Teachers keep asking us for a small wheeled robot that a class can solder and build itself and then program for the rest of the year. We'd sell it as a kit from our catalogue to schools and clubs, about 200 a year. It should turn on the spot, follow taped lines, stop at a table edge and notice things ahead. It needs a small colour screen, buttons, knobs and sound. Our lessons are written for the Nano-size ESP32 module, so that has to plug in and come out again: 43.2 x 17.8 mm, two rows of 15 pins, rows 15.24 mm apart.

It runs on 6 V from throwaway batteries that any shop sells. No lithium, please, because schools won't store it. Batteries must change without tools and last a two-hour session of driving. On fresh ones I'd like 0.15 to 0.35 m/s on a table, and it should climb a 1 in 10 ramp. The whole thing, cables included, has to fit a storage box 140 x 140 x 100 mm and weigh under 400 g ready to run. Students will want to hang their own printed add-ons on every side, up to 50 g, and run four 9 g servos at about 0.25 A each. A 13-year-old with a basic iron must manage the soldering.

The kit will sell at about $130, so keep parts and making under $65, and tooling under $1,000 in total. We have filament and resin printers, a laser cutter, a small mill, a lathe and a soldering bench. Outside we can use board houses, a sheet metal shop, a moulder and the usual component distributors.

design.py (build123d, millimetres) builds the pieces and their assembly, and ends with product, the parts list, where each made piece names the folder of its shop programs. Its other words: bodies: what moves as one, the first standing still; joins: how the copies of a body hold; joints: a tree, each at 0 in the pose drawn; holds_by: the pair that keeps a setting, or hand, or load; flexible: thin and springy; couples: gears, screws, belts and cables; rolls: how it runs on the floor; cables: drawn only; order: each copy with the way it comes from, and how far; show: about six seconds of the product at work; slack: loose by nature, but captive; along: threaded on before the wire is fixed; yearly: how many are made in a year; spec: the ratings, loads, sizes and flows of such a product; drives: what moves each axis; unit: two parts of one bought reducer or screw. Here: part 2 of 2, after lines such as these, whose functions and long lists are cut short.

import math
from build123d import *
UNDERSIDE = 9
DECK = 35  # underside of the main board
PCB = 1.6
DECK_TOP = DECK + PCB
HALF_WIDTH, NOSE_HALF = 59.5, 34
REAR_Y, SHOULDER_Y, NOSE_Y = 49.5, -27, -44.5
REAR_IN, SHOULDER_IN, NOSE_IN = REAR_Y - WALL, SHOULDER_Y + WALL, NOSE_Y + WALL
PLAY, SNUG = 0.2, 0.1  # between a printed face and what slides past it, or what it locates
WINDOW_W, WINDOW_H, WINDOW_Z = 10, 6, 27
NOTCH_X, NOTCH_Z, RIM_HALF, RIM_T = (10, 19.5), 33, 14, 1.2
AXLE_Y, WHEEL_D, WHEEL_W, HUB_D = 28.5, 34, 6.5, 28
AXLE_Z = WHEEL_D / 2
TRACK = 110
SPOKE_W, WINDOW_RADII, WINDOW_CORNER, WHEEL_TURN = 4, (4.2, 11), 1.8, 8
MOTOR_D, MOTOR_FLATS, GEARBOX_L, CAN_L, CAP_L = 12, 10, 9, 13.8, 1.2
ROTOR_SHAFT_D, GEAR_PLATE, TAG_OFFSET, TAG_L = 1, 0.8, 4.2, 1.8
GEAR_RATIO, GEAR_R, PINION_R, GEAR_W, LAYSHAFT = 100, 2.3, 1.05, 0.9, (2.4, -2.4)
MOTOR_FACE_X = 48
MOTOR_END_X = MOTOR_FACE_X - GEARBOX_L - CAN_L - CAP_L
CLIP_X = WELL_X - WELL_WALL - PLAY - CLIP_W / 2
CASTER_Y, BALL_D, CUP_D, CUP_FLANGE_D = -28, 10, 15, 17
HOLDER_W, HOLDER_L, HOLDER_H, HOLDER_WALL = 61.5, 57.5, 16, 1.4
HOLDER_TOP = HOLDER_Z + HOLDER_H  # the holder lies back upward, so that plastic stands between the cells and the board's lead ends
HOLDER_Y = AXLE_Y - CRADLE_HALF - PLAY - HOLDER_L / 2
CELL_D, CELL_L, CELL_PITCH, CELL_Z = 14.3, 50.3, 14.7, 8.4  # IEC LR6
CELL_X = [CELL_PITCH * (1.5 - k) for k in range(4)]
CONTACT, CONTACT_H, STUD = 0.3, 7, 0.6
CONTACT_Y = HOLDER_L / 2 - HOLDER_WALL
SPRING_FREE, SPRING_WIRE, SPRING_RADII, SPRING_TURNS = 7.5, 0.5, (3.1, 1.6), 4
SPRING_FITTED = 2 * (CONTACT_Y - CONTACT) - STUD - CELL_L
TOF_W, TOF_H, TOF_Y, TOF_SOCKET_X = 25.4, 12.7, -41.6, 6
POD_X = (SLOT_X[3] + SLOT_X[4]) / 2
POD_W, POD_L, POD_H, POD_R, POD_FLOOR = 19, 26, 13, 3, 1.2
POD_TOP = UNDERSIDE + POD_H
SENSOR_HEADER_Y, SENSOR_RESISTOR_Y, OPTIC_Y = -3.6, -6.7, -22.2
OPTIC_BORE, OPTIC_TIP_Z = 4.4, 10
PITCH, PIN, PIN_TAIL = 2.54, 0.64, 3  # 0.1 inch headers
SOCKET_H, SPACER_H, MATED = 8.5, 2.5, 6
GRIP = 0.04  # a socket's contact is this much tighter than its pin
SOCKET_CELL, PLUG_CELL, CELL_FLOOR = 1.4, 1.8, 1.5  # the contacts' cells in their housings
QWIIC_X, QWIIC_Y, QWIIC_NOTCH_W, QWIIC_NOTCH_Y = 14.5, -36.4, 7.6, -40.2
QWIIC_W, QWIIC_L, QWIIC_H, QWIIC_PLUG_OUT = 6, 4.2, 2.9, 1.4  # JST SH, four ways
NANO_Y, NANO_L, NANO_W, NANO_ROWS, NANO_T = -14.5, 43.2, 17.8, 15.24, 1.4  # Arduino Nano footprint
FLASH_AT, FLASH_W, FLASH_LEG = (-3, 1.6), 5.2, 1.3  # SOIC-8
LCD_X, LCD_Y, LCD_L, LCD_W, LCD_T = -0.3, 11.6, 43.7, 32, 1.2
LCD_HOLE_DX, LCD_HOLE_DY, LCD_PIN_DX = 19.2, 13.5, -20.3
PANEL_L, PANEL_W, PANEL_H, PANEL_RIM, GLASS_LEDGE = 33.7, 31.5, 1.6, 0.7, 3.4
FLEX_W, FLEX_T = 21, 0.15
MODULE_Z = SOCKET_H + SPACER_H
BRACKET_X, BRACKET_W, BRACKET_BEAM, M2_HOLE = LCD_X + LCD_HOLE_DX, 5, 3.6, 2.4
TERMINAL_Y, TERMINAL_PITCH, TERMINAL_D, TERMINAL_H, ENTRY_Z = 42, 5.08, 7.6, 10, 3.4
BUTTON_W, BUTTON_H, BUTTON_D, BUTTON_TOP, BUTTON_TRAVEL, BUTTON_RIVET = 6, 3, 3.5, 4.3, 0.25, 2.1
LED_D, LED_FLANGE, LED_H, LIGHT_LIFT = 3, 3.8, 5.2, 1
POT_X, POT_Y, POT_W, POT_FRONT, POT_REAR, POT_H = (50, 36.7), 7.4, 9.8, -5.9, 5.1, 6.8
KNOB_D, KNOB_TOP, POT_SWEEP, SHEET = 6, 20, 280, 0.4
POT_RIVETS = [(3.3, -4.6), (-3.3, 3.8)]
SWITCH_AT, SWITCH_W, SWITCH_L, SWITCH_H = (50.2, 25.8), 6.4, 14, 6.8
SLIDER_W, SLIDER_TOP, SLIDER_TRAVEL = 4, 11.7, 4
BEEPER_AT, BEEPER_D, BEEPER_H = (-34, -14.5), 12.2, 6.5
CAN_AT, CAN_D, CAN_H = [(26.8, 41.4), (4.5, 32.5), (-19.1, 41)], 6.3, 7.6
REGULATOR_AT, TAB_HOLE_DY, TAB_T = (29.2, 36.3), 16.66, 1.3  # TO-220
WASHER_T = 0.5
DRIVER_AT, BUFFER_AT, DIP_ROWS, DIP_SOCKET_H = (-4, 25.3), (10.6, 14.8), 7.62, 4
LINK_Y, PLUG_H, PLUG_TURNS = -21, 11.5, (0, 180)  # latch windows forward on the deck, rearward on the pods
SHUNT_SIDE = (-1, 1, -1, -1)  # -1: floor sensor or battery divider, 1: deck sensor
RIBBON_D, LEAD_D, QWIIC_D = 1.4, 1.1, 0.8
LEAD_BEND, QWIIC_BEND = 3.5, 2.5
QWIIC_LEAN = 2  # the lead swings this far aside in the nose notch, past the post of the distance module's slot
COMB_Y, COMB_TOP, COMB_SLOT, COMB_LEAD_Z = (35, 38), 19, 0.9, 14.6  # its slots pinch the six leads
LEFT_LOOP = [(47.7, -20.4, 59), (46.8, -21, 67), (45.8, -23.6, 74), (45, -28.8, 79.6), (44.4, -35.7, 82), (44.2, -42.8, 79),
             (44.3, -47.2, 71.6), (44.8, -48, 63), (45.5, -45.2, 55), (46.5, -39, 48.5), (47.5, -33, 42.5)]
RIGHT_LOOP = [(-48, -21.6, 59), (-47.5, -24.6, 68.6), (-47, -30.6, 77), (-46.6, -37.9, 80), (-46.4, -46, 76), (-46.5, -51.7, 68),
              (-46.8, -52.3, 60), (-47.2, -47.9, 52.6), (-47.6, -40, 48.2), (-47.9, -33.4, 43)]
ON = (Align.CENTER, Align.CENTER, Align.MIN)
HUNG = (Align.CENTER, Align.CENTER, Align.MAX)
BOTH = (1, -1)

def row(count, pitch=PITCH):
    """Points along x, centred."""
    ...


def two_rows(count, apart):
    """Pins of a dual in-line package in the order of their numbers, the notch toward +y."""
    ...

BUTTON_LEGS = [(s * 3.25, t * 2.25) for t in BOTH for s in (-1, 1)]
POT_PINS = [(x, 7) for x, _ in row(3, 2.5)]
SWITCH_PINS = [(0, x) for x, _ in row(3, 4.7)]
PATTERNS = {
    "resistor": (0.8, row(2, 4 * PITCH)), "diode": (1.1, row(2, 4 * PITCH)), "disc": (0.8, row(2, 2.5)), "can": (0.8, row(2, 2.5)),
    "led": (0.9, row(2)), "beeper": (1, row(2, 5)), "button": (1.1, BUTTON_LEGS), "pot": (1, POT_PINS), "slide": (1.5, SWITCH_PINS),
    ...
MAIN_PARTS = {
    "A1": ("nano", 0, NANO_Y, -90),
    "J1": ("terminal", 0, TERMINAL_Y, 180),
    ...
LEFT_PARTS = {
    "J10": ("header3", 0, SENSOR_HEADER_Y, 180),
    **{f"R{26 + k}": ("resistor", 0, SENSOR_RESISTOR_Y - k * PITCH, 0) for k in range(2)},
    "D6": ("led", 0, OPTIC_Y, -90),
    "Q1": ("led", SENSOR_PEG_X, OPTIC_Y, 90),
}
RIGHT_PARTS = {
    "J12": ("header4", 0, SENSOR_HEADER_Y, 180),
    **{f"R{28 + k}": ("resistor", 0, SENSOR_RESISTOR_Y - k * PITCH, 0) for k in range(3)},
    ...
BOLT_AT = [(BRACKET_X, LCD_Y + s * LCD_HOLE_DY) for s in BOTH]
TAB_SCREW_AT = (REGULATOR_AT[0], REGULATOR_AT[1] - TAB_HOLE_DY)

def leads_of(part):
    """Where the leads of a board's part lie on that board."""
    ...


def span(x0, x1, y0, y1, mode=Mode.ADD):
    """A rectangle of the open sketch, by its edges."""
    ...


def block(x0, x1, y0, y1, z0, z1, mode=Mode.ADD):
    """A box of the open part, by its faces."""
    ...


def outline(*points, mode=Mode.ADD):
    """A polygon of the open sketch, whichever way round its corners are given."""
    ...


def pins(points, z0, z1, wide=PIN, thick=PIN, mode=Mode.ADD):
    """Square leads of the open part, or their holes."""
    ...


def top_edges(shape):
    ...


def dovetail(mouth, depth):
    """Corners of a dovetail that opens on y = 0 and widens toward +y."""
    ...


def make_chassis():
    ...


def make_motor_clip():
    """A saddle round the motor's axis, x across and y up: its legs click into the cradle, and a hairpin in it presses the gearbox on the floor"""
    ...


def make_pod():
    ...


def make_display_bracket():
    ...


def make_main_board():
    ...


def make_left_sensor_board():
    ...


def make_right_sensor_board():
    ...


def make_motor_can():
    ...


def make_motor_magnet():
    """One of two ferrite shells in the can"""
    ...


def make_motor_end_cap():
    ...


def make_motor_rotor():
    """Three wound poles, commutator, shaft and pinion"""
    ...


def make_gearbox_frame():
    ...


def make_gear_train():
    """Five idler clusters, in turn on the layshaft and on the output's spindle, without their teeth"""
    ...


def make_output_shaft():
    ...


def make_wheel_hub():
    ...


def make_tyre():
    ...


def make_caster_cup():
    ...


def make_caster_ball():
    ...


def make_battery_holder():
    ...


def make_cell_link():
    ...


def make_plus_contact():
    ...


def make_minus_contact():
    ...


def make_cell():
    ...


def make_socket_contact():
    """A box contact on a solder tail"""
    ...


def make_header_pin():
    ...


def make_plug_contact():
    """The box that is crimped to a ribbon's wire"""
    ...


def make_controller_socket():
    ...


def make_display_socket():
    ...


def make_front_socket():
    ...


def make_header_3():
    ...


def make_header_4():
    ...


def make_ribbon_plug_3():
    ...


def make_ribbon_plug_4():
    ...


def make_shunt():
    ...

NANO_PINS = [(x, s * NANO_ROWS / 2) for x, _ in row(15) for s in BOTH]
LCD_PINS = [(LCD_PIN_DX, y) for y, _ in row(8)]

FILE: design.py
def module_pins(points, thick):
    """Header pins of a module whose underside is z = 0, with their solder joints."""
    with BuildPart() as header:
        pins(points, -SPACER_H - MATED, thick + 1.1)
        with Locations(*[(x, y, thick) for x, y in points]):
            Cone(0.9, 0.5, 0.7, align=ON)
    return header.part


def make_controller():
    with BuildPart() as module:
        with BuildSketch():
            Rectangle(NANO_L, NANO_W)
            with GridLocations(16 * PITCH, NANO_ROWS, 2, 2):
                Circle(0.8, mode=Mode.SUBTRACT)
        extrude(amount=NANO_T)
        with Locations(*[(0, s * NANO_ROWS / 2) for s in BOTH]):
            Box(15 * PITCH, 2.5, SPACER_H, align=HUNG)
        pins(NANO_PINS, -SPACER_H, NANO_T, mode=Mode.SUBTRACT)
        with Locations((8.4, 0.2, NANO_T)):
            Box(7, 7, 0.9, rotation=(0, 0, 45), align=ON)  # ESP32-S3
        with Locations((*FLASH_AT, NANO_T)):
            Box(FLASH_W, FLASH_W, 1.8, align=ON)  # flash memory
        pins([(-11.1, -4.6), (-4.6, -3.8)], NANO_T, NANO_T + 1, 2.4, 2)  # regulator and its coil
    return module.part


def make_controller_pins():
    return module_pins(NANO_PINS, NANO_T)


def make_controller_usb():
    """USB-C receptacle, 8.94 x 3.26 outside."""
    mouth = Plane.YZ.offset(-NANO_L / 2 - 1.4)
    with BuildPart() as usb:
        with BuildSketch(mouth):
            with Locations((0, NANO_T + 1.63)):
                RectangleRounded(8.94, 3.26, 1.3)
        extrude(amount=7.3)
        with BuildSketch(mouth):
            with Locations((0, NANO_T + 1.63)):
                RectangleRounded(8.34, 2.56, 1)
                Rectangle(6.7, 0.7, mode=Mode.SUBTRACT)
        extrude(amount=6.2, mode=Mode.SUBTRACT)
        # two stop dimples and three crimp notches in the shell's top
        pins([(-17.5, s * 1.75) for s in BOTH], NANO_T + 3.06, NANO_T + 3.26, 0.7, 1, Mode.SUBTRACT)
        pins([(-16, y) for y, _ in row(3, 2.2)], NANO_T + 2.96, NANO_T + 3.26, 0.8, 1, Mode.SUBTRACT)
    return usb.part


def make_controller_button():
    with BuildPart() as button:
        with Locations((-9.3, 1.4, NANO_T)):
            Box(3.4, 4.2, 1.4, align=ON)
            Cylinder(1.2, 2.4, align=ON)
        fillet(top_edges(button), 0.5)
    return button.part


def make_controller_chips():
    """Crystals, chip capacitors and two lamps of the module, and the legs of its flash memory."""
    with BuildPart() as chips:
        pins([(FLASH_AT[0] + s * (FLASH_W + FLASH_LEG) / 2, FLASH_AT[1] + y) for s in BOTH for y, _ in row(4, PITCH / 2)], NANO_T, NANO_T + 0.7, FLASH_LEG, 0.45)
        pins([(-19.9, s * 5.6) for s in BOTH], NANO_T, NANO_T + 0.6, 1.6, 0.8)
        pins([(2.6, -4.4)], NANO_T, NANO_T + 0.7, 2, 2.5)
        with Locations((13.6, 3.6, NANO_T)):
            Box(1.5, 3.2, 0.8, rotation=(0, 0, 45), align=ON)
        pins([(-12.8, y) for y in (-2.4, 0.4, 2.8, 5)] + [(-1, -4.6), (-7.6, -4.2), (-7.6, -2.4), (1.8, 1.6), (1.8, 3.2), (1.8, 4.8)],
             NANO_T, NANO_T + 0.6, 1.6, 0.9)
        pins([(x, 5.4) for x in (-9, -7.6, -6.2, -4.8, -3.4, -2)] + [(x, -4.8) for x in (11.6, 12.8, 14)], NANO_T, NANO_T + 0.5, 0.6, 1.1)
    return chips.part


def make_controller_antenna():
    with BuildPart() as antenna:
        pins([(19.4, 0.8)], NANO_T, NANO_T + 1, 2, 5.2)
    return antenna.part


def make_display_board():
    with BuildPart() as module:
        with BuildSketch():
            RectangleRounded(LCD_L, LCD_W, 1.5)
            with GridLocations(2 * LCD_HOLE_DX, 2 * LCD_HOLE_DY, 2, 2):
                Circle(1.1, mode=Mode.SUBTRACT)
        extrude(amount=LCD_T)
        pins(LCD_PINS, 0, LCD_T, mode=Mode.SUBTRACT)
    return module.part


def make_display_header():
    with BuildPart() as spacer:
        with Locations((LCD_PIN_DX, 0)):
            Box(2.5, 8 * PITCH, SPACER_H, align=HUNG)
        pins(LCD_PINS, -SPACER_H, 0, mode=Mode.SUBTRACT)
    return spacer.part


def make_display_pins():
    return module_pins(LCD_PINS, LCD_T)


def make_display_backlight():
    with BuildPart() as frame:
        with Locations((0, 0, LCD_T)):
            Box(PANEL_L, PANEL_W, PANEL_H, align=ON)
        with Locations((0, 0, LCD_T + PANEL_H)):
            Box(PANEL_L - 2 * PANEL_RIM, PANEL_W - 2 * PANEL_RIM, 0.7, align=HUNG, mode=Mode.SUBTRACT)
        block(0, PANEL_L / 2, -FLEX_W / 2, FLEX_W / 2, LCD_T + PANEL_H - 0.3 - FLEX_T, LCD_T + PANEL_H, Mode.SUBTRACT)
    return frame.part


def make_display_glass():
    end, side, top = PANEL_L / 2 - PANEL_RIM, PANEL_W / 2 - PANEL_RIM, LCD_T + PANEL_H
    with BuildPart() as glass:
        block(-end, end, -side, side, top - 0.7, top)
        block(end - GLASS_LEDGE, end, -side, side, top - 0.3, top, Mode.SUBTRACT)
        block(end - GLASS_LEDGE + 0.6, end - GLASS_LEDGE + 1.6, -8, 8, top - 0.3, top - 0.1)  # driver chip
        # the flexible tail folds over the frame's rim
        block(end, PANEL_L / 2 + FLEX_T, -FLEX_W / 2, FLEX_W / 2, top - 0.3 - FLEX_T, top - 0.3)
        block(PANEL_L / 2, PANEL_L / 2 + FLEX_T, -FLEX_W / 2, FLEX_W / 2, LCD_T, top - 0.3)
    return glass.part


def make_terminal_block():
    ways, back = row(6, TERMINAL_PITCH), TERMINAL_D / 2
    with BuildPart() as terminal:
        with BuildSketch(Plane.YZ):
            outline((-back, 0), (back, 0), (back, 6), (2.4, 6.6), (2.2, TERMINAL_H), (-2.4, TERMINAL_H), (-back, 4))
        extrude(amount=3 * TERMINAL_PITCH, both=True)
        with Locations(*[(x, 0, TERMINAL_H) for x, _ in ways]):
            Hole(1.9, 4.6)
        pins([(x, 1) for x, _ in ways], 1.2, 5.4, 3.6, TERMINAL_D - 1.6, Mode.SUBTRACT)  # wire entries
        pins([(x, -back) for x, _ in ways], 2.6, 5.4, 1.6, 1.6, Mode.SUBTRACT)  # probe windows
        pins(ways, 0, 1.2, 0.9, 0.8, Mode.SUBTRACT)
        with Locations(*[(x, -2.55, TERMINAL_H - 1.1) for x, _ in ways]):
            Sphere(0.4)  # moulding pips
        with BuildSketch():  # the dovetail by which blocks are ganged
            with Locations(Location((3 * TERMINAL_PITCH, back - 1), -90)):
                outline(*dovetail(0.7, 0.6))
        extrude(amount=5.4)
    return terminal.part


def make_terminal_clamp():
    """Cage, screw and solder pin of one way."""
    with BuildPart() as clamp:
        block(-1.8, 1.8, -2, 2, 1.2, 5.4)
        block(-1.4, 1.4, -1.6, 2, ENTRY_Z - 1.3, ENTRY_Z + 1.3, Mode.SUBTRACT)
        pins([(0, 0)], -PIN_TAIL, 1.2, 0.9, 0.8)
        with Locations((0, 0, 5.4)):
            Cylinder(1.8, TERMINAL_H - 5.8, align=ON)
        with Locations((0, 0, TERMINAL_H - 0.4)):
            Box(4, 0.6, 0.8, rotation=(0, 0, 60), align=HUNG, mode=Mode.SUBTRACT)
    return clamp.part


BUTTON_RIVETS = [(s * BUTTON_RIVET, t * BUTTON_RIVET) for s in BOTH for t in BOTH]


def make_button_base():
    with BuildPart() as base:
        Box(BUTTON_W, BUTTON_W, BUTTON_H, align=ON)
        with Locations(*[(x, y, BUTTON_H) for x, y in BUTTON_RIVETS]):
            Cylinder(0.55, 0.7, align=ON)
        with Locations((0, 0, BUTTON_H)):
            Hole(BUTTON_D / 2 + 0.35, 0.5 + BUTTON_TRAVEL)
    return base.part


def make_button_metal():
    """Cover plate and four legs."""
    with BuildPart() as metal:
        with BuildSketch(Plane.XY.offset(BUTTON_H)):
            Rectangle(BUTTON_W, BUTTON_W)
            Circle(BUTTON_D / 2 + 0.04, mode=Mode.SUBTRACT)
            with Locations(*BUTTON_RIVETS):
                Circle(0.55, mode=Mode.SUBTRACT)
        extrude(amount=0.3)
        pins(BUTTON_LEGS, -PIN_TAIL, 1.6, 0.5, 0.7)
    return metal.part


def make_button_plunger():
    with BuildPart() as plunger:
        with Locations((0, 0, BUTTON_H)):
            Cylinder(BUTTON_D / 2 + 0.3, 0.5, align=HUNG)
            Cylinder(BUTTON_D / 2, BUTTON_TOP - BUTTON_H, align=ON)
        fillet(top_edges(plunger), 0.3)
    return plunger.part


POT_WELL, POT_STOP = POT_H - SHEET - 2, 360 - POT_SWEEP  # floor of the wiper's well; what the lug and its stop take of a turn


def sector(radius, angle, toward):
    """A slice of a disc of the open sketch, its sides straight."""
    ends = [math.radians(toward + s * angle / 2) for s in BOTH]
    outline((0, 0), *[(radius * math.cos(a), radius * math.sin(a)) for a in ends])


def make_pot_body():
    with BuildPart() as body:
        block(-POT_W / 2 + SHEET, POT_W / 2 - SHEET, POT_FRONT, POT_REAR, 0, POT_H - SHEET)
        with Locations((0, 0, POT_H - SHEET)):
            Hole(4.1, POT_H - SHEET - POT_WELL)
        with BuildSketch(Plane.XY.offset(POT_WELL)):  # end stop
            sector(4.5, POT_STOP / 2, 90)
            Circle(KNOB_D / 2 + 0.05, mode=Mode.SUBTRACT)
        extrude(amount=POT_H - SHEET - POT_WELL)
        with Locations(*[(x, y, POT_H - SHEET) for x, y in POT_RIVETS]):
            Cylinder(0.7, 0.9, align=ON)
    return body.part


def make_pot_metal():
    """Bracket with collar and two lugs, and three pins."""
    side = POT_W / 2 - SHEET
    with BuildPart() as metal:
        block(-POT_W / 2, POT_W / 2, POT_FRONT, POT_REAR, 0, POT_H)
        fillet(metal.edges().filter_by(Axis.Y).group_by(Axis.Z)[-1], 0.7)
        block(-side, side, POT_FRONT, POT_REAR, 0, POT_H - SHEET, Mode.SUBTRACT)
        with Locations((0, 0, POT_H)):
            Cylinder(KNOB_D / 2 + 0.5, 0.8, align=ON)
            Hole(KNOB_D / 2 + 0.03)
        with Locations(*[(x, y, POT_H) for x, y in POT_RIVETS]):
            Hole(0.7)
        pins([(s * (side + SHEET / 2), 0) for s in BOTH], -PIN_TAIL, 0, SHEET, 1.6)
        pins(POT_PINS, -PIN_TAIL, 3.3, 0.8, 0.3)
        for x, y in POT_PINS:
            block(x - 0.6, x + 0.6, POT_REAR, y + 0.15, 3, 3.3)
    return metal.part


def make_pot_knob():
    with BuildPart() as knob:
        with BuildSketch(Plane.XY.offset(POT_WELL)):  # wiper lug
            sector(4, POT_STOP / 2, -90)
        extrude(amount=POT_H - SHEET - POT_WELL - 0.05)
        with Locations((0, 0, POT_WELL)):
            Cylinder(KNOB_D / 2, KNOB_TOP - POT_WELL, align=ON)
        fillet(top_edges(knob), 0.5)
        with Locations((0, 0, KNOB_TOP)):
            with PolarLocations(KNOB_D / 2, 24):
                Box(0.24, 0.25, 7, align=HUNG, mode=Mode.SUBTRACT)
    return knob.part


def make_switch_base():
    with BuildPart() as base:
        Box(SWITCH_W - 2 * SHEET, SWITCH_L, SWITCH_H - SHEET, align=ON)
        with Locations((0, 0, SWITCH_H - SHEET)):
            Box(SLIDER_W + 0.7, SLIDER_W + 2 * SLIDER_TRAVEL, 2, align=HUNG, mode=Mode.SUBTRACT)
    return base.part


def make_switch_metal():
    """Cover with its crimp tabs, and three pins."""
    with BuildPart() as metal:
        with Locations((0, 0, SWITCH_H)):
            Box(SWITCH_W, SWITCH_L, 4, align=HUNG)
        pins([(0, y) for y, _ in row(3, 5)], 1, SWITCH_H - 4, SWITCH_W, 2)
        Box(SWITCH_W - 2 * SHEET, SWITCH_L, SWITCH_H - SHEET, align=ON, mode=Mode.SUBTRACT)
        Box(SLIDER_W + 0.1, SLIDER_W + SLIDER_TRAVEL, SWITCH_H, align=ON, mode=Mode.SUBTRACT)
        pins(SWITCH_PINS, -PIN_TAIL, 0, 1.2, 0.6)
    return metal.part


def make_switch_slider():
    with BuildPart() as slider:
        with Locations((0, 0, SWITCH_H - SHEET - 2)):
            Box(SLIDER_W + 0.6, SLIDER_W + SLIDER_TRAVEL, 1.95, align=ON)
            Box(SLIDER_W, SLIDER_W, SLIDER_TOP - SWITCH_H + SHEET + 2, align=ON)
        pins([(0, y) for y, _ in row(3, 1)], SLIDER_TOP - 0.3, SLIDER_TOP, SLIDER_W, 0.4, Mode.SUBTRACT)
    return slider.part


def lamp(lift):
    """A 3 mm T-1 lens on two legs, its flange lift above the board."""
    with BuildPart() as led:
        with Locations((0, 0, lift)):
            Cylinder(LED_D / 2, LED_H - LED_D / 2, align=ON)
            Cylinder(LED_FLANGE / 2, 1, align=ON)
        with Locations((0, 0, lift + LED_H - LED_D / 2)):
            Sphere(LED_D / 2)
        pins(row(2), -PIN_TAIL, lift, 0.5, 0.5)
    return led.part


def make_led():
    return lamp(0)


def make_light_sensor():
    return lamp(LIGHT_LIFT)


def make_floor_optic():
    return lamp(POD_TOP - OPTIC_TIP_Z - LED_H)


def make_beeper():
    with BuildPart() as beeper:
        Cylinder(BEEPER_D / 2, BEEPER_H, align=ON)
        fillet(top_edges(beeper), 0.6)
        with Locations((0, 0, BEEPER_H)):
            CounterSinkHole(1, 1.4, 2.5)
        with Locations((-2.1, 2, BEEPER_H)):
            Hole(0.7, 0.15)  # gate mark
        pins(PATTERNS["beeper"][1], -PIN_TAIL, 0, 0.6, 0.6)
    return beeper.part


def make_capacitor_can():
    with BuildPart() as can:
        with Locations((0, 0, 0.2)):
            Cylinder(CAN_D / 2 - 0.3, CAN_H - 0.4, align=ON)
        pins(PATTERNS["can"][1], -PIN_TAIL, 0.2, 0.5, 0.5)
    return can.part


def make_capacitor_sleeve():
    with BuildPart() as sleeve:
        with BuildSketch(Plane.XZ) as section:
            span(2.1, CAN_D / 2, 0, CAN_H)
            fillet(section.vertices().group_by(Axis.X)[-1], 0.5)
            span(0, CAN_D / 2 - 0.3, 0.2, CAN_H - 0.2, Mode.SUBTRACT)
            with Locations((CAN_D / 2 + 0.45, 1.6)):
                Circle(0.6, mode=Mode.SUBTRACT)
        revolve(axis=Axis.Z)
    return sleeve.part


def make_regulator_body():
    with BuildPart() as body:
        block(-5, 5, 3.8, 13, 0, 4.5)
        chamfer(top_edges(body), 0.4)
        with Locations(*[(s * 5, 8.8, 4.5) for s in BOTH]):
            Hole(0.8, 4.5 - TAB_T)  # notches left by the mould's clamp pins
    return body.part


def make_regulator_tab():
    with BuildPart() as metal:
        with BuildSketch() as tab:
            span(-5, 5, 13, TAB_HOLE_DY + 2.8)
            chamfer(tab.vertices().group_by(Axis.Y)[-1], 1.2)
            with Locations((0, TAB_HOLE_DY)):
                Circle(1.85, mode=Mode.SUBTRACT)
        extrude(amount=TAB_T)
    return metal.part


def make_regulator_leg():
    with BuildPart() as leg:
        pins(row(1), -PIN_TAIL, 2.4, 0.8, 0.5)
        block(-0.6, 0.6, -0.25, 3.8, 2.4, 2.9)
    return leg.part


def dip_socket(count):
    with BuildPart() as socket:
        Box(DIP_ROWS + 2.4, count / 2 * PITCH, DIP_SOCKET_H, align=ON)
        Box(DIP_ROWS - 3, count / 2 * PITCH - 4, DIP_SOCKET_H, align=ON, mode=Mode.SUBTRACT)
        pins(two_rows(count, DIP_ROWS), -PIN_TAIL, 0, 0.3, 0.6)
        pins(two_rows(count, DIP_ROWS), 0.8, DIP_SOCKET_H, 0.3 - GRIP, 0.5, Mode.SUBTRACT)
    return socket.part


def dip_body(count):
    length = count / 2 * PITCH - 1
    with BuildPart() as chip:
        with Locations((0, 0, DIP_SOCKET_H + 0.4)):
            Box(6.4, length, 3.4, align=ON)
        chamfer(top_edges(chip), 0.3)
        with Locations((0, length / 2, DIP_SOCKET_H + 3.8)):
            Hole(0.8, 0.6)
    return chip.part


def dip_legs(count):
    with BuildPart() as legs:
        pins(two_rows(count, DIP_ROWS), 1, DIP_SOCKET_H, 0.3, 0.5)
        pins(two_rows(count, DIP_ROWS), DIP_SOCKET_H, DIP_SOCKET_H + 2.2, 0.3, 1.4)
        pins(two_rows(count, 7), DIP_SOCKET_H + 1.9, DIP_SOCKET_H + 2.2, 0.6, 1.4)
    return legs.part


def make_driver_socket():
    return dip_socket(16)


def make_motor_driver():
    return dip_body(16)


def make_driver_legs():
    return dip_legs(16)


def make_buffer_socket():
    return dip_socket(20)


def make_level_buffer():
    return dip_body(20)


def make_buffer_legs():
    return dip_legs(20)


def make_qwiic_socket():
    """JST SM04B-SRSS, its mouth toward -y."""
    with BuildPart() as socket:
        block(-QWIIC_W / 2, QWIIC_W / 2, -2.6, QWIIC_L - 2.6, 0, QWIIC_H)
        block(-2.5, 2.5, -2.6, 0.6, 0.5, QWIIC_H - 0.5 - GRIP, Mode.SUBTRACT)
        pins(PATTERNS["qwiic"][1], 0, 0.6, 0.3, 1)
    return socket.part


def make_qwiic_plug():
    """JST SHR-04V."""
    face = -2.6 - QWIIC_PLUG_OUT
    with BuildPart() as plug:
        block(-2.5, 2.5, face, 0.6, 0.5, QWIIC_H - 0.5)
        block(-3.5, 3.5, face, face + 0.9, 0.2, QWIIC_H - 0.2)
        pins([(x, face) for x, _ in row(4, 1)], QWIIC_H / 2 - 0.5, QWIIC_H / 2 + 0.5, 0.85, 1, Mode.SUBTRACT)
    return plug.part


def make_distance_module():
    """The sensor looks along +z"""
    with BuildPart() as module:
        with BuildSketch():
            RectangleRounded(TOF_W, TOF_H, 1)
        extrude(amount=-PCB)
        Box(4.4, 2.4, 0.9, align=ON)
        with Locations(*[(x, 0, 0.9) for x, _ in row(2, 3)]):
            Hole(0.35, 0.3)
    return module.part


def pan_screw(d, length, head_d, head_h):
    with BuildPart() as screw:
        Cylinder(head_d / 2, head_h, align=ON)
        fillet(top_edges(screw), 0.55 * head_h)
        Cylinder(d / 2, length, align=HUNG)
        chamfer(screw.edges().group_by(Axis.Z)[0], 0.12 * d)
        with Locations((0, 0, head_h)):
            with PolarLocations(0, 2, angular_range=180):
                Box(d, 0.22 * d, head_h / 2, align=HUNG, mode=Mode.SUBTRACT)
    return screw.part


def hex_nut(d, across, height):
    with BuildPart() as nut:
        with BuildSketch():
            RegularPolygon(across / 2, 6, major_radius=False)
            Circle(d / 2, mode=Mode.SUBTRACT)
        extrude(amount=height)
    return nut.part


def make_display_bolt():
    return pan_screw(2, 16, 4, 1.6)


def make_display_nut():
    return hex_nut(2, 4, 1.6)


def make_regulator_screw():
    return pan_screw(3, 6, 5.6, 2.4)


def make_regulator_washer():
    """A wave washer, pressed flat, locks the nut"""
    with BuildPart() as washer:
        Cylinder(3.5, WASHER_T, align=ON)
        Hole(1.6)
    return washer.part


def make_regulator_nut():
    return hex_nut(3, 5.5, 2.4)


# ======== Places ========

def on_deck(ref):
    _, x, y, turn = MAIN_PARTS[ref]
    return Location((x, y, DECK_TOP), turn)


def on_pod(ref):
    """Headers stand on a sensor board; the optical parts hang under it."""
    side, (pattern, x, y, turn) = (1, LEFT_PARTS[ref]) if ref in LEFT_PARTS else (-1, RIGHT_PARTS[ref])
    place = Location((side * POD_X + x, SHOULDER_Y + y, POD_TOP), turn)
    return place * (Rot(180, 0, 0) if pattern == "led" else Pos(0, 0, PCB))


def on_axle(side, x, turn=0):
    """z outward along the axle; x up, then turned toward the nose."""
    return Pos(side * x, AXLE_Y, AXLE_Z) * Rot(turn, 0, 0) * Location(Plane((0, 0, 0), (0, 0, 1), (side, 0, 0)))


def in_holder(x, end):
    """z from an end wall of the holder (1 rear, -1 front) toward the cells."""
    return Location(Plane((x, HOLDER_Y + end * CONTACT_Y, HOLDER_TOP - CELL_Z), (1, 0, 0), (0, -end, 0)))


MOTORS = [on_axle(s, MOTOR_FACE_X) for s in BOTH]
WHEELS = [on_axle(s, TRACK / 2, WHEEL_TURN) for s in BOTH]
BUTTONS = [on_deck(f"SW{k}") for k in range(1, 6)]
POTS = [on_deck("RV1"), on_deck("RV2")]
CAPACITORS = [on_deck(ref) for ref in ("C2", "C3", "C7")]
JUMPERS = [on_deck(f"J{13 + k}") for k in range(4)]
LEFT_LINKS, RIGHT_LINKS = [on_deck("J9"), on_pod("J10")], [on_deck("J11"), on_pod("J12")]
NANO = Pos(0, NANO_Y, DECK_TOP + MODULE_Z)
LCD = Pos(LCD_X, LCD_Y, DECK_TOP + MODULE_Z)
TOF = Pos(0, TOF_Y, WINDOW_Z) * Rot(90, 0, 0)
TOF_SOCKET = Location(Plane((TOF_SOCKET_X, TOF_Y + PCB, WINDOW_Z - 2), (-1, 0, 0), (0, 1, 0)))
QWIICS = [on_deck("J4"), TOF_SOCKET]
NANO_SOCKETS = [Pos(0, NANO_Y + s * NANO_ROWS / 2, DECK_TOP) for s in BOTH]

# Connector housings, in the order in which their contacts are numbered: copy: (place, ways).
SOCKETS = {**{f"Controller socket-{n}": (place, 15) for n, place in enumerate(NANO_SOCKETS, 1)},
           "Display socket-1": (on_deck("J3"), 8), "Front socket-1": (on_deck("J2"), 4)}
HEADERS = {**{f"Header 3-way-{n}": (place, 3) for n, place in enumerate(LEFT_LINKS + JUMPERS, 1)},
           **{f"Header 4-way-{n}": (place, 4) for n, place in enumerate(RIGHT_LINKS, 1)}}
PLUGS = {**{f"Left ribbon plug-{n}": (place * Pos(0, 0, SPACER_H), 3) for n, place in enumerate(LEFT_LINKS, 1)},
         **{f"Right ribbon plug-{n}": (place * Pos(0, 0, SPACER_H), 4) for n, place in enumerate(RIGHT_LINKS, 1)}}


def ways_of(housings):
    """The housing and the place of each contact."""
    return [(name, place * Pos(x, 0)) for name, (place, ways) in housings.items() for x, _ in row(ways)]


if __name__ == "__main__":
    clip, pod, cell, link = make_motor_clip(), make_pod(), make_cell(), make_cell_link()
    can, magnet, cap, rotor = make_motor_can(), make_motor_magnet(), make_motor_end_cap(), make_motor_rotor()
    gearbox, gears, shaft, hub, tyre = make_gearbox_frame(), make_gear_train(), make_output_shaft(), make_wheel_hub(), make_tyre()
    button, button_metal, plunger = make_button_base(), make_button_metal(), make_button_plunger()
    pot, pot_metal, knob = make_pot_body(), make_pot_metal(), make_pot_knob()
    header_3, header_4, plug_3, plug_4 = make_header_3(), make_header_4(), make_ribbon_plug_3(), make_ribbon_plug_4()
    led, optic, shunt, clamp, socket = make_led(), make_floor_optic(), make_shunt(), make_terminal_clamp(), make_controller_socket()
    capacitor, sleeve, bolt, nut = make_capacitor_can(), make_capacitor_sleeve(), make_display_bolt(), make_display_nut()
    qwiic_socket, qwiic_plug, leg = make_qwiic_socket(), make_qwiic_plug(), make_regulator_leg()
    box, pin, crimp = make_socket_contact(), make_header_pin(), make_plug_contact()
    assembly = Compound(children=[
        Location() * make_chassis(),  # Chassis-1
        *[Location((s * CLIP_X, AXLE_Y, AXLE_Z), (90, 90, 0)) * clip for s in BOTH],  # Motor clip
        *[place * can for place in MOTORS],  # Motor can
        *[place * Rot(0, 0, turn) * magnet for place in MOTORS for turn in (0, 180)],  # Motor magnet
        *[place * cap for place in MOTORS],  # Motor end cap
        *[place * rotor for place in MOTORS],  # Motor rotor
        *[place * gearbox for place in MOTORS],  # Gearbox frame
        *[place * gears for place in MOTORS],  # Gear train
        *[on_axle(s, MOTOR_FACE_X, WHEEL_TURN) * shaft for s in BOTH],  # Output shaft
        *[place * hub for place in WHEELS],  # Wheel hub
        *[place * tyre for place in WHEELS],  # Tyre
        Pos(0, CASTER_Y, BALL_D / 2) * make_caster_cup(),  # Caster cup-1
        Pos(0, CASTER_Y, BALL_D / 2) * make_caster_ball(),  # Caster ball-1
        Pos(0, HOLDER_Y, HOLDER_TOP) * Rot(0, 180, 0) * make_battery_holder(),  # Battery holder-1
        *[in_holder(k * CELL_PITCH, -1 if k else 1) * link for k in (1, 0, -1)],  # Cell link
        in_holder(CELL_X[0], 1) * make_plus_contact(),  # Plus contact-1
        in_holder(CELL_X[-1], 1) * make_minus_contact(),  # Minus contact-1
        *[in_holder(x, 1 if k % 2 else -1) * Pos(0, 0, CONTACT + SPRING_FITTED) * cell for k, x in enumerate(CELL_X)],  # Cell
        TOF * make_distance_module(),  # Distance module-1
        Pos(0, 0, DECK) * make_main_board(),  # Main board-1
        *[place * socket for place in NANO_SOCKETS],  # Controller socket
        NANO * make_controller(),  # Controller-1
        NANO * make_controller_pins(),  # Controller pins-1
        NANO * make_controller_usb(),  # Controller USB socket-1
        NANO * make_controller_button(),  # Controller button-1
        NANO * make_controller_chips(),  # Controller chip parts-1
        NANO * make_controller_antenna(),  # Controller antenna-1
        on_deck("J3") * make_display_socket(),  # Display socket-1
        LCD * make_display_board(),  # Display board-1
        LCD * make_display_header(),  # Display header-1
        LCD * make_display_pins(),  # Display pins-1
        LCD * make_display_backlight(),  # Display backlight-1
        LCD * make_display_glass(),  # Display glass-1
        Pos(BRACKET_X, LCD_Y, DECK_TOP) * make_display_bracket(),  # Display bracket-1
        *[Pos(*at, DECK_TOP + MODULE_Z + LCD_T) * bolt for at in BOLT_AT],  # Display bolt
        *[Pos(*at, DECK) * Rot(180, 0, 0) * nut for at in BOLT_AT],  # Display nut
        Pos(0, TERMINAL_Y, DECK_TOP) * make_terminal_block(),  # Terminal block-1
        *[Pos(*at, DECK_TOP) * clamp for at in leads_of(MAIN_PARTS["J1"])],  # Terminal clamp
        *[place * button for place in BUTTONS],  # Button base
        *[place * button_metal for place in BUTTONS],  # Button metalwork
        *[place * plunger for place in BUTTONS],  # Button plunger
        *[place * pot for place in POTS],  # Potentiometer body
        *[place * pot_metal for place in POTS],  # Potentiometer metalwork
        *[place * knob for place in POTS],  # Potentiometer knob
        on_deck("SW6") * make_switch_base(),  # Switch base-1
        on_deck("SW6") * make_switch_metal(),  # Switch metalwork-1
        on_deck("SW6") * Pos(0, -SLIDER_TRAVEL / 2) * make_switch_slider(),  # Switch slider-1
        *[on_deck(f"D{k}") * led for k in range(1, 6)],  # LED
        on_deck("Q4") * make_light_sensor(),  # Light sensor-1
        on_deck("LS1") * make_beeper(),  # Beeper-1
        *[place * capacitor for place in CAPACITORS],  # Capacitor can
        *[place * sleeve for place in CAPACITORS],  # Capacitor sleeve
        on_deck("U1") * make_regulator_body(),  # Regulator-1
        on_deck("U1") * make_regulator_tab(),  # Regulator tab-1
        *[on_deck("U1") * Pos(x, 0) * leg for x, _ in row(3)],  # Regulator leg
        Pos(*TAB_SCREW_AT, DECK_TOP + TAB_T) * make_regulator_screw(),  # Regulator screw-1
        Pos(*TAB_SCREW_AT, DECK - WASHER_T) * make_regulator_washer(),  # Regulator washer-1
        Pos(*TAB_SCREW_AT, DECK - WASHER_T) * Rot(180, 0, 0) * make_regulator_nut(),  # Regulator nut-1
        on_deck("U2") * make_driver_socket(),  # Driver socket-1
        on_deck("U2") * make_motor_driver(),  # Motor driver-1
        on_deck("U2") * make_driver_legs(),  # Driver legs-1
        on_deck("U3") * make_buffer_socket(),  # Buffer socket-1
        on_deck("U3") * make_level_buffer(),  # Level buffer-1
        on_deck("U3") * make_buffer_legs(),  # Buffer legs-1
        on_deck("J2") * make_front_socket(),  # Front socket-1
        *[place * box for _, place in ways_of(SOCKETS)],  # Socket contact

        *[place * qwiic_socket for place in QWIICS],  # Qwiic socket
        *[place * qwiic_plug for place in QWIICS],  # Qwiic plug
        *[place * header_3 for place in LEFT_LINKS + JUMPERS],  # Header 3-way
        *[place * header_4 for place in RIGHT_LINKS],  # Header 4-way
        *[place * pin for _, place in ways_of(HEADERS)],  # Header pin
        *[place * Pos(side * PITCH / 2, 0, SPACER_H) * shunt for place, side in zip(JUMPERS, SHUNT_SIDE)],  # Shunt
        *[place * Location((0, 0, SPACER_H), turn) * plug_3 for place, turn in zip(LEFT_LINKS, PLUG_TURNS)],  # Left ribbon plug
        *[place * Location((0, 0, SPACER_H), turn) * plug_4 for place, turn in zip(RIGHT_LINKS, PLUG_TURNS)],  # Right ribbon plug
        *[place * crimp for _, place in ways_of(PLUGS)],  # Plug contact
        *[Pos(s * POD_X, SHOULDER_Y, UNDERSIDE) * pod for s in BOTH],  # Sensor pod
        Pos(POD_X, SHOULDER_Y, POD_TOP) * make_left_sensor_board(),  # Left sensor board-1
        Pos(-POD_X, SHOULDER_Y, POD_TOP) * make_right_sensor_board(),  # Right sensor board-1
        *[on_pod(ref) * optic for ref in ("D6", "D7")],  # Infrared LED
        *[on_pod(ref) * optic for ref in ("Q1", "Q2", "Q3")],  # Floor phototransistor
    ])


def wire(d, colour, points, start, end):
    """A wire of the frame through points, leaving along start and arriving along end."""
    ways = [start, *[tuple((Vector(b) - Vector(a)).normalized()) for a, b in zip(points, points[2:])], end]
    return {"d": d, "finish": f"{colour} plastic", "through": [["frame", list(p), list(w)] for p, w in zip(points, ways)]}


def ribbon(side, loop, colours):
    """Wires side by side, fanned out to the header pitch at both plugs; colours from -x to +x."""
    top = SPACER_H + PLUG_H - CELL_FLOOR
    wires = []
    for colour, (k, _) in zip(colours, row(len(colours), 1)):
        apart = [2.2, *[RIBBON_D] * (len(loop) - 2), 2.1]
        points = [(side * POD_X + k * PITCH, LINK_Y, DECK_TOP + top), *[(x + k * a, y, z) for (x, y, z), a in zip(loop, apart)],
                  (side * POD_X + k * PITCH, SHOULDER_Y + SENSOR_HEADER_Y, POD_TOP + PCB + top)]
        wires.append(wire(RIBBON_D, colour, points, (0, 0, 1), (0, 0, -1)))
    return wires


def terminal_lead(way, colour, onward):
    """From a way of the terminal round the board's rear edge, inside the wall's outer face; then a slack S, which lets the deck lie back, and the comb."""
    x, entry, bend = leads_of(MAIN_PARTS["J1"])[way][0], DECK_TOP + ENTRY_Z, LEAD_BEND
    rear, front, low = REAR_Y - LEAD_D / 2 - PLAY - bend, COMB_Y[1] - 0.5, REAR_IN - LEAD_D - bend
    upper, lower = COMB_LEAD_Z + 4 * bend, COMB_LEAD_Z + 2 * bend
    back, down, ahead = (0, 1, 0), (0, 0, -1), (0, -1, 0)
    path = [(TERMINAL_Y - 1.2, entry, back), (rear, entry, back), (rear + bend, entry - bend, down), (rear, entry - 2 * bend, ahead),
            (front, upper, ahead), (front - bend, upper - bend, down), (front, lower, back),
            (low, lower, back), (low + bend, lower - bend, down), (low, COMB_LEAD_Z, ahead), (COMB_Y[0], COMB_LEAD_Z, ahead)]
    through = [((x, y, z), w) for y, z, w in path] + onward
    return {"d": LEAD_D, "finish": f"{colour} plastic", "through": [["frame", list(p), list(w)] for p, w in through]}


def motor_lead(way, colour, side, tag):
    return terminal_lead(way, colour, [((side * (MOTOR_END_X - TAG_L), AXLE_Y, AXLE_Z + tag * TAG_OFFSET), (side, 0, 0))])


def battery_lead(way, colour, rivet_x):
    """From the comb up and over the motor leads to its rivet, with slack enough to lift the holder out."""
    x, y, z, side = leads_of(MAIN_PARTS["J1"])[way][0], COMB_Y[0] - LEAD_BEND, HOLDER_TOP - CELL_Z, math.copysign(1, rivet_x)
    arch_z, rivet_y = HOLDER_TOP, HOLDER_Y + HOLDER_L / 2 + CONTACT
    return terminal_lead(way, colour, [((x, y, COMB_LEAD_Z + LEAD_BEND), (0, 0, 1)), ((x, y, arch_z - 4.5), (0, 0, 1)), ((x + side * 4.5, y, arch_z), (side, 0, 0)),
                                       ((rivet_x, y - 2, arch_z - 4.5), (0, -0.5, -1)), ((rivet_x, rivet_y, z), (0, -1, 0))])


def qwiic_wire(k, colour):
    """From the deck's plug down through the nose notch, and up into the distance module's plug from below."""
    x, x_end, z = QWIIC_X + k, TOF_SOCKET_X - k, DECK_TOP + QWIIC_H / 2
    face, y, low = QWIIC_Y - 2.6 - QWIIC_PLUG_OUT, TOF_Y + PCB + QWIIC_H / 2, WINDOW_Z - 2 - 2.6 - QWIIC_PLUG_OUT
    aside, sill, bend = x + QWIIC_LEAN, NOTCH_Z + QWIIC_D / 2 + SNUG, QWIIC_BEND
    path = [((x, face + 0.5, z), (0, -1, 0)), ((x, face, z), (0, -1, 0)), (((x + aside) / 2, face - bend, (z + sill) / 2), (QWIIC_LEAN, 0, sill - z)),
            ((aside, face, sill), (0, 1, 0)), ((aside, face + bend, sill - bend), (0, 0, -1)), ((aside, face + bend, low), (0, 0, -1)),
            (((aside + x_end) / 2, y + 0.6, low - (aside - x_end) / 2), (-1, 0, 0)), ((x_end, y, low + 0.5), (0, 0, 1))]
    return {"d": QWIIC_D, "finish": f"{colour} plastic", "through": [["frame", list(p), list(w)] for p, w in path]}


def copies(name, *numbers):
    return [f"{name}-{n}" for n in numbers]


def unit(bought, parts, springs=()):
    """The parts of one bought unit: {name: (finish, material, grams)}."""
    return {name: {"bought": bought, "finish": finish, "material": material, "grams": grams, **({"flexible": True} if name in springs else {})}
            for name, (finish, material, grams) in parts.items()}


def put(names, way=(0, 0, 1), travel=15):
    return {"put": names, "from": list(way), "travel": travel}


def contacts(*names):
    """The contacts in these connector housings."""
    return [f"{kind}-{n}" for name in names for kind, housings in (("Socket contact", SOCKETS), ("Header pin", HEADERS), ("Plug contact", PLUGS))
            for n, (housing, _) in enumerate(ways_of(housings), 1) if housing == name]


def connector(name, travel=15):
    return put([name, *contacts(name)], travel=travel)


def motor_parts(n):
    return [f"{name}-{n}" for name in ("Motor can", "Motor end cap", "Motor rotor", "Gearbox frame", "Gear train", "Output shaft")] + copies("Motor magnet", 2 * n - 1, 2 * n)


YELLOW, BLACK, WHITE, DOWN = "#f7d548 plastic", "black plastic", "white plastic", (0, 0, -1)
RED_WIRE, BLACK_WIRE = "#d8261c", "#1b1b1b"
SIDES = [(1, 1, "left"), (2, -1, "right")]
BUTTON_NAMES = ["reset button", "circle button", "left button", "right button", "square button"]
CONTROLLER = ["Controller-1", "Controller pins-1", "Controller USB socket-1", "Controller button-1", "Controller chip parts-1", "Controller antenna-1"]
DISPLAY = ["Display board-1", "Display header-1", "Display pins-1", "Display backlight-1", "Display glass-1"]
DECK_CONNECTORS = [*copies("Header 3-way", 1, 3, 4, 5, 6), "Header 4-way-1", *SOCKETS]
LINK_HEADERS = [*copies("Header 3-way", 1, 2), *copies("Header 4-way", 1, 2)]
SOLDERED = [
    *contacts(*DECK_CONNECTORS), "Driver socket-1", "Buffer socket-1", "Qwiic socket-1",
    *copies("Terminal clamp", *range(1, 7)), *copies("Button metalwork", *range(1, 6)), *copies("Potentiometer metalwork", 1, 2),
    "Switch metalwork-1", *copies("LED", *range(1, 6)), "Light sensor-1", "Beeper-1", *copies("Capacitor can", 1, 2, 3),
    *copies("Regulator leg", 1, 2, 3),
]
POD_BOARDS = [
    ("Left sensor board-1", "Header 3-way-2", ["Infrared LED-1", "Floor phototransistor-1"]),
    ("Right sensor board-1", "Header 4-way-2", ["Infrared LED-2", *copies("Floor phototransistor", 2, 3)]),
]

product = {
    "name": "Educational robot",
    "yearly": 200,
    "pieces": {
        "Chassis": {"folder": "chassis", "material": "PETG", "finish": YELLOW},
        "Motor clip": {"folder": "motor_clip", "material": "PETG", "finish": YELLOW, "flexible": True},
        "Sensor pod": {"folder": "sensor_pod", "material": "PETG", "finish": YELLOW},
        "Display bracket": {"folder": "display_bracket", "material": "PETG", "finish": WHITE},
        "Main board": {"folder": "main_board", "material": "FR4", "finish": "#12308f plastic"},
        "Left sensor board": {"folder": "left_sensor_board", "material": "FR4", "finish": "#12308f plastic"},
        "Right sensor board": {"folder": "right_sensor_board", "material": "FR4", "finish": "#12308f plastic"},
        **unit("N20 DC motor 6 V, 0.35 A stalled, with 100:1 spur gearbox, 150 rpm", {
            "Motor can": ("zinc steel", "steel", 2.3), "Motor magnet": ("dark grey paint", "ferrite", 0.55), "Motor end cap": (BLACK, "PA6", 0.3),
            "Motor rotor": ("copper", "steel", 2), "Gearbox frame": ("brass", "brass", 2.5), "Gear train": ("blackened steel", "steel", 0.8),
            "Output shaft": ("steel", "steel", 0.6)}),
        **unit("N20 robot wheel 34 x 6.5 with inner boss and 3 mm D bore", {"Wheel hub": (WHITE, "ABS", 2.9), "Tyre": ("black rubber", "rubber", 1.6)}),
        **unit("stainless ball transfer caster, 10 mm ball", {"Caster cup": ("stainless steel", "stainless steel 304", 8), "Caster ball": ("chrome", "stainless steel 420", 4.1)}),
        **unit(f"battery holder 4 x AA, flat, 6 V, with leads and conical springs, wire {SPRING_WIRE}, free length {SPRING_FREE}", {
            "Battery holder": (BLACK, "PP", 12), "Cell link": ("nickel", "spring steel", 0.6), "Plus contact": ("nickel", "spring steel", 0.2),
            "Minus contact": ("nickel", "spring steel", 0.3)}, springs=("Cell link", "Minus contact")),
        "Cell": {"bought": "CELL AA", "grams": 23},
        **unit("VL53L0X time-of-flight distance sensor module, I2C, 3.3 V", {"Distance module": (BLACK, "FR4", 1.2)}),
        **unit("ESP32-S3 Nano controller module, 3.3 V logic, with pin headers", {
            "Controller": ("#303236 plastic", "FR4", 3.8), "Controller pins": ("tin", "brass", 1.2), "Controller USB socket": ("nickel", "stainless steel 304", 0.7),
            "Controller button": (WHITE, "PA6", 0.05), "Controller chip parts": ("#d9cdb4 plastic", "ceramic", 0.1), "Controller antenna": ("#c8372d plastic", "ceramic", 0.05)}),
        **unit("1.54 inch 240 x 240 IPS display module, SPI, 3.3 V", {
            "Display board": ("#1256a8 plastic", "FR4", 3.6), "Display header": (BLACK, "PBT-GF30", 0.15), "Display pins": ("tin", "brass", 0.3),
            "Display backlight": (WHITE, "PC", 1.2), "Display glass": ("#14161f plastic", "glass", 2.1)}),
        "Display bolt": {"bought": "ISO7045 M2x16", "finish": WHITE, "material": "PA6", "grams": 0.08},
        "Display nut": {"bought": "ISO4032 M2", "finish": WHITE, "material": "PA6", "grams": 0.02},
        "Regulator screw": {"bought": "ISO7045 M3x6"},
        "Regulator washer": {"bought": "DIN137 M3"},
        "Regulator nut": {"bought": "ISO4032 M3"},
        **unit("screw terminal block, 6 ways, 5.08 mm, 10 A", {"Terminal block": ("#63bd86 plastic", "PA6", 1.8), "Terminal clamp": ("nickel", "brass", 0.7)}),
        **unit("tactile switch 6 x 6 x 4.3, 12 V 50 mA", {
            "Button base": (BLACK, "PA6", 0.14), "Button metalwork": ("tin", "brass", 0.1), "Button plunger": (WHITE, "PA6", 0.02)}),
        **unit("potentiometer 9 mm vertical, 10 k, with knurled shaft", {
            "Potentiometer body": (BLACK, "PBT-GF30", 0.8), "Potentiometer metalwork": ("tin", "steel", 0.8), "Potentiometer knob": (BLACK, "PA6", 0.5)}),
        **unit("slide switch SPDT, 30 V 3 A", {
            "Switch base": (BLACK, "PA6", 0.6), "Switch metalwork": ("nickel", "steel", 0.6), "Switch slider": (BLACK, "PA6", 0.2)}),
        **unit("yellow LED lamp 3 mm, 2 V 20 mA", {"LED": ("#ecd733 plastic", "epoxy", 0.1)}),
        **unit("ambient light phototransistor TEPT4400, 3 mm", {"Light sensor": ("clear", "epoxy", 0.1)}),
        **unit("infrared emitter 940 nm, 3 mm, 1.3 V 20 mA", {"Infrared LED": ("clear", "epoxy", 0.15)}),
        **unit("infrared phototransistor SFH309FA, 3 mm", {"Floor phototransistor": (BLACK, "epoxy", 0.15)}),
        **unit("piezo beeper PS1240, 3 V", {"Beeper": (BLACK, "PBT-GF30", 0.7)}),
        **unit("electrolytic capacitor 47 uF 25 V, 6.3 x 7", {"Capacitor can": ("aluminium", "aluminium", 0.35), "Capacitor sleeve": (BLACK, "PET", 0.03)}),
        **unit("low-dropout regulator L4940V5, 5 V 1.5 A, TO-220", {
            "Regulator": (BLACK, "epoxy", 1.2), "Regulator tab": ("tin", "copper", 0.6), "Regulator leg": ("tin", "copper", 0.04)}),
        **unit("motor driver L293D, 0.6 A a channel, 1.2 A peak, with clamp diodes, DIP-16", {"Motor driver": (BLACK, "epoxy", 0.8), "Driver legs": ("tin", "copper", 0.2)}),
        **unit("octal buffer 74AHCT541, DIP-20", {"Level buffer": (BLACK, "epoxy", 1), "Buffer legs": ("tin", "copper", 0.25)}),
        **unit("IC socket DIP-16", {"Driver socket": (BLACK, "PBT-GF30", 0.8)}),
        **unit("IC socket DIP-20", {"Buffer socket": (BLACK, "PBT-GF30", 1)}),
        **unit("socket strip, single row, 2.54 mm, 3 A: 15, 8 and 4 ways", {
            "Controller socket": (BLACK, "PBT-GF30", 0.8), "Display socket": (BLACK, "PBT-GF30", 0.45), "Front socket": (BLACK, "PBT-GF30", 0.25),
            "Socket contact": ("tin", "brass", 0.025)}),
        **unit("pin header, single row, 2.54 mm, 3 A: 3 and 4 ways", {
            "Header 3-way": (BLACK, "PBT-GF30", 0.06), "Header 4-way": (BLACK, "PBT-GF30", 0.08), "Header pin": ("gold", "brass", 0.04)}),
        **unit("jumper shunt with handle, 2.54 mm", {"Shunt": (BLACK, "PBT-GF30", 0.15)}),
        **unit("crimp socket plug of a 100 mm ribbon cable, 2.54 mm: 3 and 4 ways", {
            "Left ribbon plug": (BLACK, "PA6", 0.3), "Right ribbon plug": (BLACK, "PA6", 0.4), "Plug contact": ("gold", "brass", 0.1)}),
        **unit("Qwiic socket JST SM04B-SRSS", {"Qwiic socket": ("#f2eee0 plastic", "PA6", 0.1)}),
        **unit("plug JST SHR-04V of a Qwiic cable 50 mm", {"Qwiic plug": (WHITE, "PA6", 0.15)}),
    },
    "bodies": {
        "frame": ["Chassis-1"],
        **{f"{side} wheel": [f"Output shaft-{n}", f"Wheel hub-{n}", f"Tyre-{n}"] for n, _, side in SIDES},
        **{f"{side} rotor": [f"Motor rotor-{n}"] for n, _, side in SIDES},
        "caster ball": ["Caster ball-1"],
        "power switch": ["Switch slider-1"],
        **{f"knob {n}": [f"Potentiometer knob-{n}"] for n in (1, 2)},
        **{name: [f"Button plunger-{k + 1}"] for k, name in enumerate(BUTTON_NAMES)},
    },
    "joins": [
        *[[f"Motor clip-{n}", "Chassis-1", "snap"] for n in (1, 2)],
        *[[f"Wheel hub-{n}", f"Output shaft-{n}", "press"] for n in (1, 2)],
        ["Caster cup-1", "Chassis-1", "snap"],
        ["Main board-1", "Chassis-1", "snap"],
        ["Battery holder-1", "Chassis-1", "snap"],  # it shuts the cells in against the ribs, each squeezed between a spring and a stud
        *[[name, "Main board-1", "solder"] for name in SOLDERED],
        *[[name, "Controller-1", "solder"] for name in CONTROLLER[1:]],
        # The presses from here on are spring contacts, which are plugged and pulled by hand
        *[["Controller pins-1", box, "press"] for box in contacts(*copies("Controller socket", 1, 2))],
        *[["Display pins-1", box, "press"] for box in contacts("Display socket-1")],
        ["Driver legs-1", "Driver socket-1", "press"],
        ["Buffer legs-1", "Buffer socket-1", "press"],
        *[[f"Shunt-{n}", contacts(f"Header 3-way-{n + 2}")[k], "press"] for n, side in enumerate(SHUNT_SIDE, 1) for k in (1, 1 + side)],
        *[[crimp, pin, "press"] for crimp, pin in zip(contacts(*PLUGS), contacts(*LINK_HEADERS))],
        *[[f"Qwiic plug-{n}", f"Qwiic socket-{n}", "press"] for n in (1, 2)],
        ["Qwiic socket-2", "Distance module-1", "solder"],
        *[[name, board, "solder"] for board, header, optics in POD_BOARDS for name in (*contacts(header), *optics)],
        *[[board, f"Sensor pod-{k + 1}", "snap"] for k, (board, _, _) in enumerate(POD_BOARDS)],
        *[[f"Sensor pod-{n}", "Chassis-1", "snap"] for n in (1, 2)],
    ],
    "joints": [
        *[{"name": f"{side} wheel", "type": "hinge", "on": "frame", "moves": f"{side} wheel", "at": [s * TRACK / 2, AXLE_Y, AXLE_Z], "axis": [1, 0, 0]} for _, s, side in SIDES],
        *[{"name": f"{side} rotor", "type": "hinge", "on": "frame", "moves": f"{side} rotor", "at": [s * (MOTOR_END_X + CAN_L / 2), AXLE_Y, AXLE_Z], "axis": [1, 0, 0]} for _, s, side in SIDES],
        {"name": "caster", "type": "ball", "on": "frame", "moves": "caster ball", "at": [0, CASTER_Y, BALL_D / 2], "axis": [1, 0, 0], "slack": True},
        {"name": "power switch", "type": "slide", "on": "frame", "moves": "power switch", "at": [*SWITCH_AT, DECK_TOP + SWITCH_H], "axis": [0, 1, 0],
         "range": [0, SLIDER_TRAVEL], "holds_by": ["Switch slider-1", "Switch base-1"]},
        *[{"name": f"knob {k + 1}", "type": "hinge", "on": "frame", "moves": f"knob {k + 1}", "at": [x, POT_Y, DECK_TOP + POT_H], "axis": [0, 0, 1],
           "range": [-POT_SWEEP / 2, POT_SWEEP / 2], "holds_by": [f"Potentiometer knob-{k + 1}", f"Potentiometer body-{k + 1}"]} for k, x in enumerate(POT_X)],
        *[{"name": name, "type": "slide", "on": "frame", "moves": name, "at": list((BUTTONS[k] * Pos(0, 0, BUTTON_H)).position), "axis": [0, 0, -1],
           "range": [0, BUTTON_TRAVEL], "holds_by": [f"Button plunger-{k + 1}", f"Button base-{k + 1}"]} for k, name in enumerate(BUTTON_NAMES)],
    ],
    "couples": [{"follows": f"{side} rotor", "drive": f"{side} wheel", "ratio": GEAR_RATIO, "between": [f"Motor rotor-{n}", f"Output shaft-{n}"], "unit": True} for n, _, side in SIDES],
    # At 6 V on the motor. Behind the driver's drop of 1.5 V, four cells give three quarters of this: 0.2 m/s, and 0.05 N m stalled.
    "drives": [{"joint": f"{side} wheel", "by": [f"Motor can-{n}", f"Motor rotor-{n}"], "rated": 0.02, "peak": 0.07, "speed": 900} for n, _, side in SIDES],
    # The ball turns every way; on a straight run that is its turn about x.
    "rolls": {"along": [0, -1, 0], "wheels": [["left wheel", "Tyre-1"], ["right wheel", "Tyre-2"], ["caster.turn", "Caster ball-1"]]},
    # Battery rail, 6 V from four AA cells: red and black leads to terminal ways 1 and 2, a 2.5 A resettable fuse, then the 3 A slide switch.
    #   0.4 A on a plain run; at most 0.7 (both motors stalled) + 1.5 (5 V rail) + 0.1 (controller) = 2.3 A.
    #   It feeds the motor driver's bridges, the regulator, the battery divider and, through a Schottky diode, the controller.
    # 5 V rail, 1.5 A, from the L4940V5: 0.07 A for level buffer, driver logic and power LED; the rest for the four servo headers,
    #   which is four 9 g servos running (0.25 A each) or two starting at once (0.65 A each).
    # 3.3 V rail, 0.15 A, from the controller: display (8-way socket), deck sensors, floor boards and distance module.
    # Left motor, 0.35 A stalled: L293D outputs 1 and 2 (0.6 A), terminal ways 3 and 4. Right motor: outputs 3 and 4, ways 5 and 6. No brakes or encoders.
    # Left floor board: 3-wire ribbon, to A0. Right floor board: 4-wire ribbon, to A1 and A2. Distance module: Qwiic lead, to A4 and A5.
    "cables": [
        *ribbon(1, LEFT_LOOP, ["#12a07c", "#1240d8", "#5a2fb5"]),
        *ribbon(-1, RIGHT_LOOP, ["#8f5a4c", "#e8232a", "#f58a4e", "#ecca35"]),
        battery_lead(0, RED_WIRE, CELL_X[0]), battery_lead(1, BLACK_WIRE, CELL_X[-1]),
        motor_lead(2, RED_WIRE, 1, -1), motor_lead(3, BLACK_WIRE, 1, 1), motor_lead(4, RED_WIRE, -1, -1), motor_lead(5, BLACK_WIRE, -1, 1),
        *[qwiic_wire(k, colour) for (k, _), colour in zip(row(4, 1), (BLACK_WIRE, RED_WIRE, "#1f48b8", "#ecc21f"))],
    ],
    # To change the cells, pull the deck's three plugs, thumb one side wall outward, lift the deck clear of its pegs and lay it back on its slack leads.
    # Then draw one hook aside and turn the holder over.
    "order": [
        {"put": ["Chassis-1"]},
        *[{"put": motor_parts(n), "path": [[0, 0, 13], [-3 * s, 0, 0], [0, 0, 20]]} for n, s, _ in SIDES],
        put(copies("Motor clip", 1, 2), travel=30),
        *[put([f"Wheel hub-{n}", f"Tyre-{n}"], (s, 0, 0)) for n, s, _ in SIDES],
        put(["Caster cup-1", "Caster ball-1"], DOWN),
        {"group": "distance sensor", "steps": [{"put": ["Distance module-1"]}, put(["Qwiic socket-2"], (0, 1, 0)), put(["Qwiic plug-2"], DOWN)]},
        put(["@distance sensor"], travel=25),
        {"group": "deck", "steps": [
            {"put": ["Main board-1"]},
            put(["Qwiic socket-1", "Driver socket-1", "Buffer socket-1"]),
            *[put([f"Button base-{n}", f"Button metalwork-{n}", f"Button plunger-{n}"]) for n in range(1, 6)],
            put(["Regulator-1", "Regulator tab-1", *copies("Regulator leg", 1, 2, 3)]),
            put(["Regulator screw-1"]),
            put(["Regulator washer-1"], DOWN),
            put(["Regulator nut-1"], DOWN),
            put([*copies("LED", *range(1, 6)), "Light sensor-1", "Beeper-1"]),
            *[put([f"Capacitor can-{n}", f"Capacitor sleeve-{n}"]) for n in (1, 2, 3)],
            *[connector(name) for name in DECK_CONNECTORS],
            put(["Terminal block-1", *copies("Terminal clamp", *range(1, 7))]),
            put(["Switch base-1", "Switch metalwork-1", "Switch slider-1"]),
            *[put([f"Potentiometer body-{n}", f"Potentiometer metalwork-{n}", f"Potentiometer knob-{n}"], travel=25) for n in (1, 2)],
            put(["Motor driver-1", "Driver legs-1"], travel=20),
            put(["Level buffer-1", "Buffer legs-1"], travel=20),
            *[put([f"Shunt-{n}"], travel=20) for n in range(1, 5)],
            put(CONTROLLER, travel=20),
            put(["Display bracket-1"], travel=25),
            put(DISPLAY, travel=20),
            put(copies("Display bolt", 1, 2), travel=25),
            put(copies("Display nut", 1, 2), DOWN),
        ]},
        # The empty holder's leads are clamped in the deck's terminal, ahead of the fuse, before its cells go in
        {"group": "battery", "steps": [{"put": ["Battery holder-1", *copies("Cell link", 1, 2, 3), "Plus contact-1", "Minus contact-1"]},
                                       put(copies("Cell", 1, 2, 3, 4), DOWN, 20)]},
        put(["@battery"], travel=30),
        put(["@deck"]),
        put(["Qwiic plug-1"], (0, -1, 0)),
        *[step for k, (board, header, optics) in enumerate(POD_BOARDS) for step in (
            {"group": f"pod {k + 1}", "steps": [
                {"group": f"floor sensor {k + 1}", "steps": [{"put": [board]}, connector(header), put(optics, DOWN)]},
                {"put": [f"Sensor pod-{k + 1}"]},
                put([f"@floor sensor {k + 1}"], travel=20)]},
            put([f"@pod {k + 1}"], travel=50))],
        *[connector(name, 30) for name in PLUGS],
    ],
    "show": [
        {"move": {"knob 1": 100, "knob 2": -100}, "seconds": 0.8},
        {"move": {"circle button": BUTTON_TRAVEL}, "seconds": 0.2},
        {"move": {"circle button": 0}, "seconds": 0.2},
        {"move": {"roll": 200}, "seconds": 2.4},
        {"move": {"roll": 0}, "seconds": 2.4},
    ],
    "spec": {"size": [2 * HALF_WIDTH, REAR_Y - SHOULDER_Y + POD_L, DECK_TOP + KNOB_TOP], "volts": 6, "grams": 305},
}
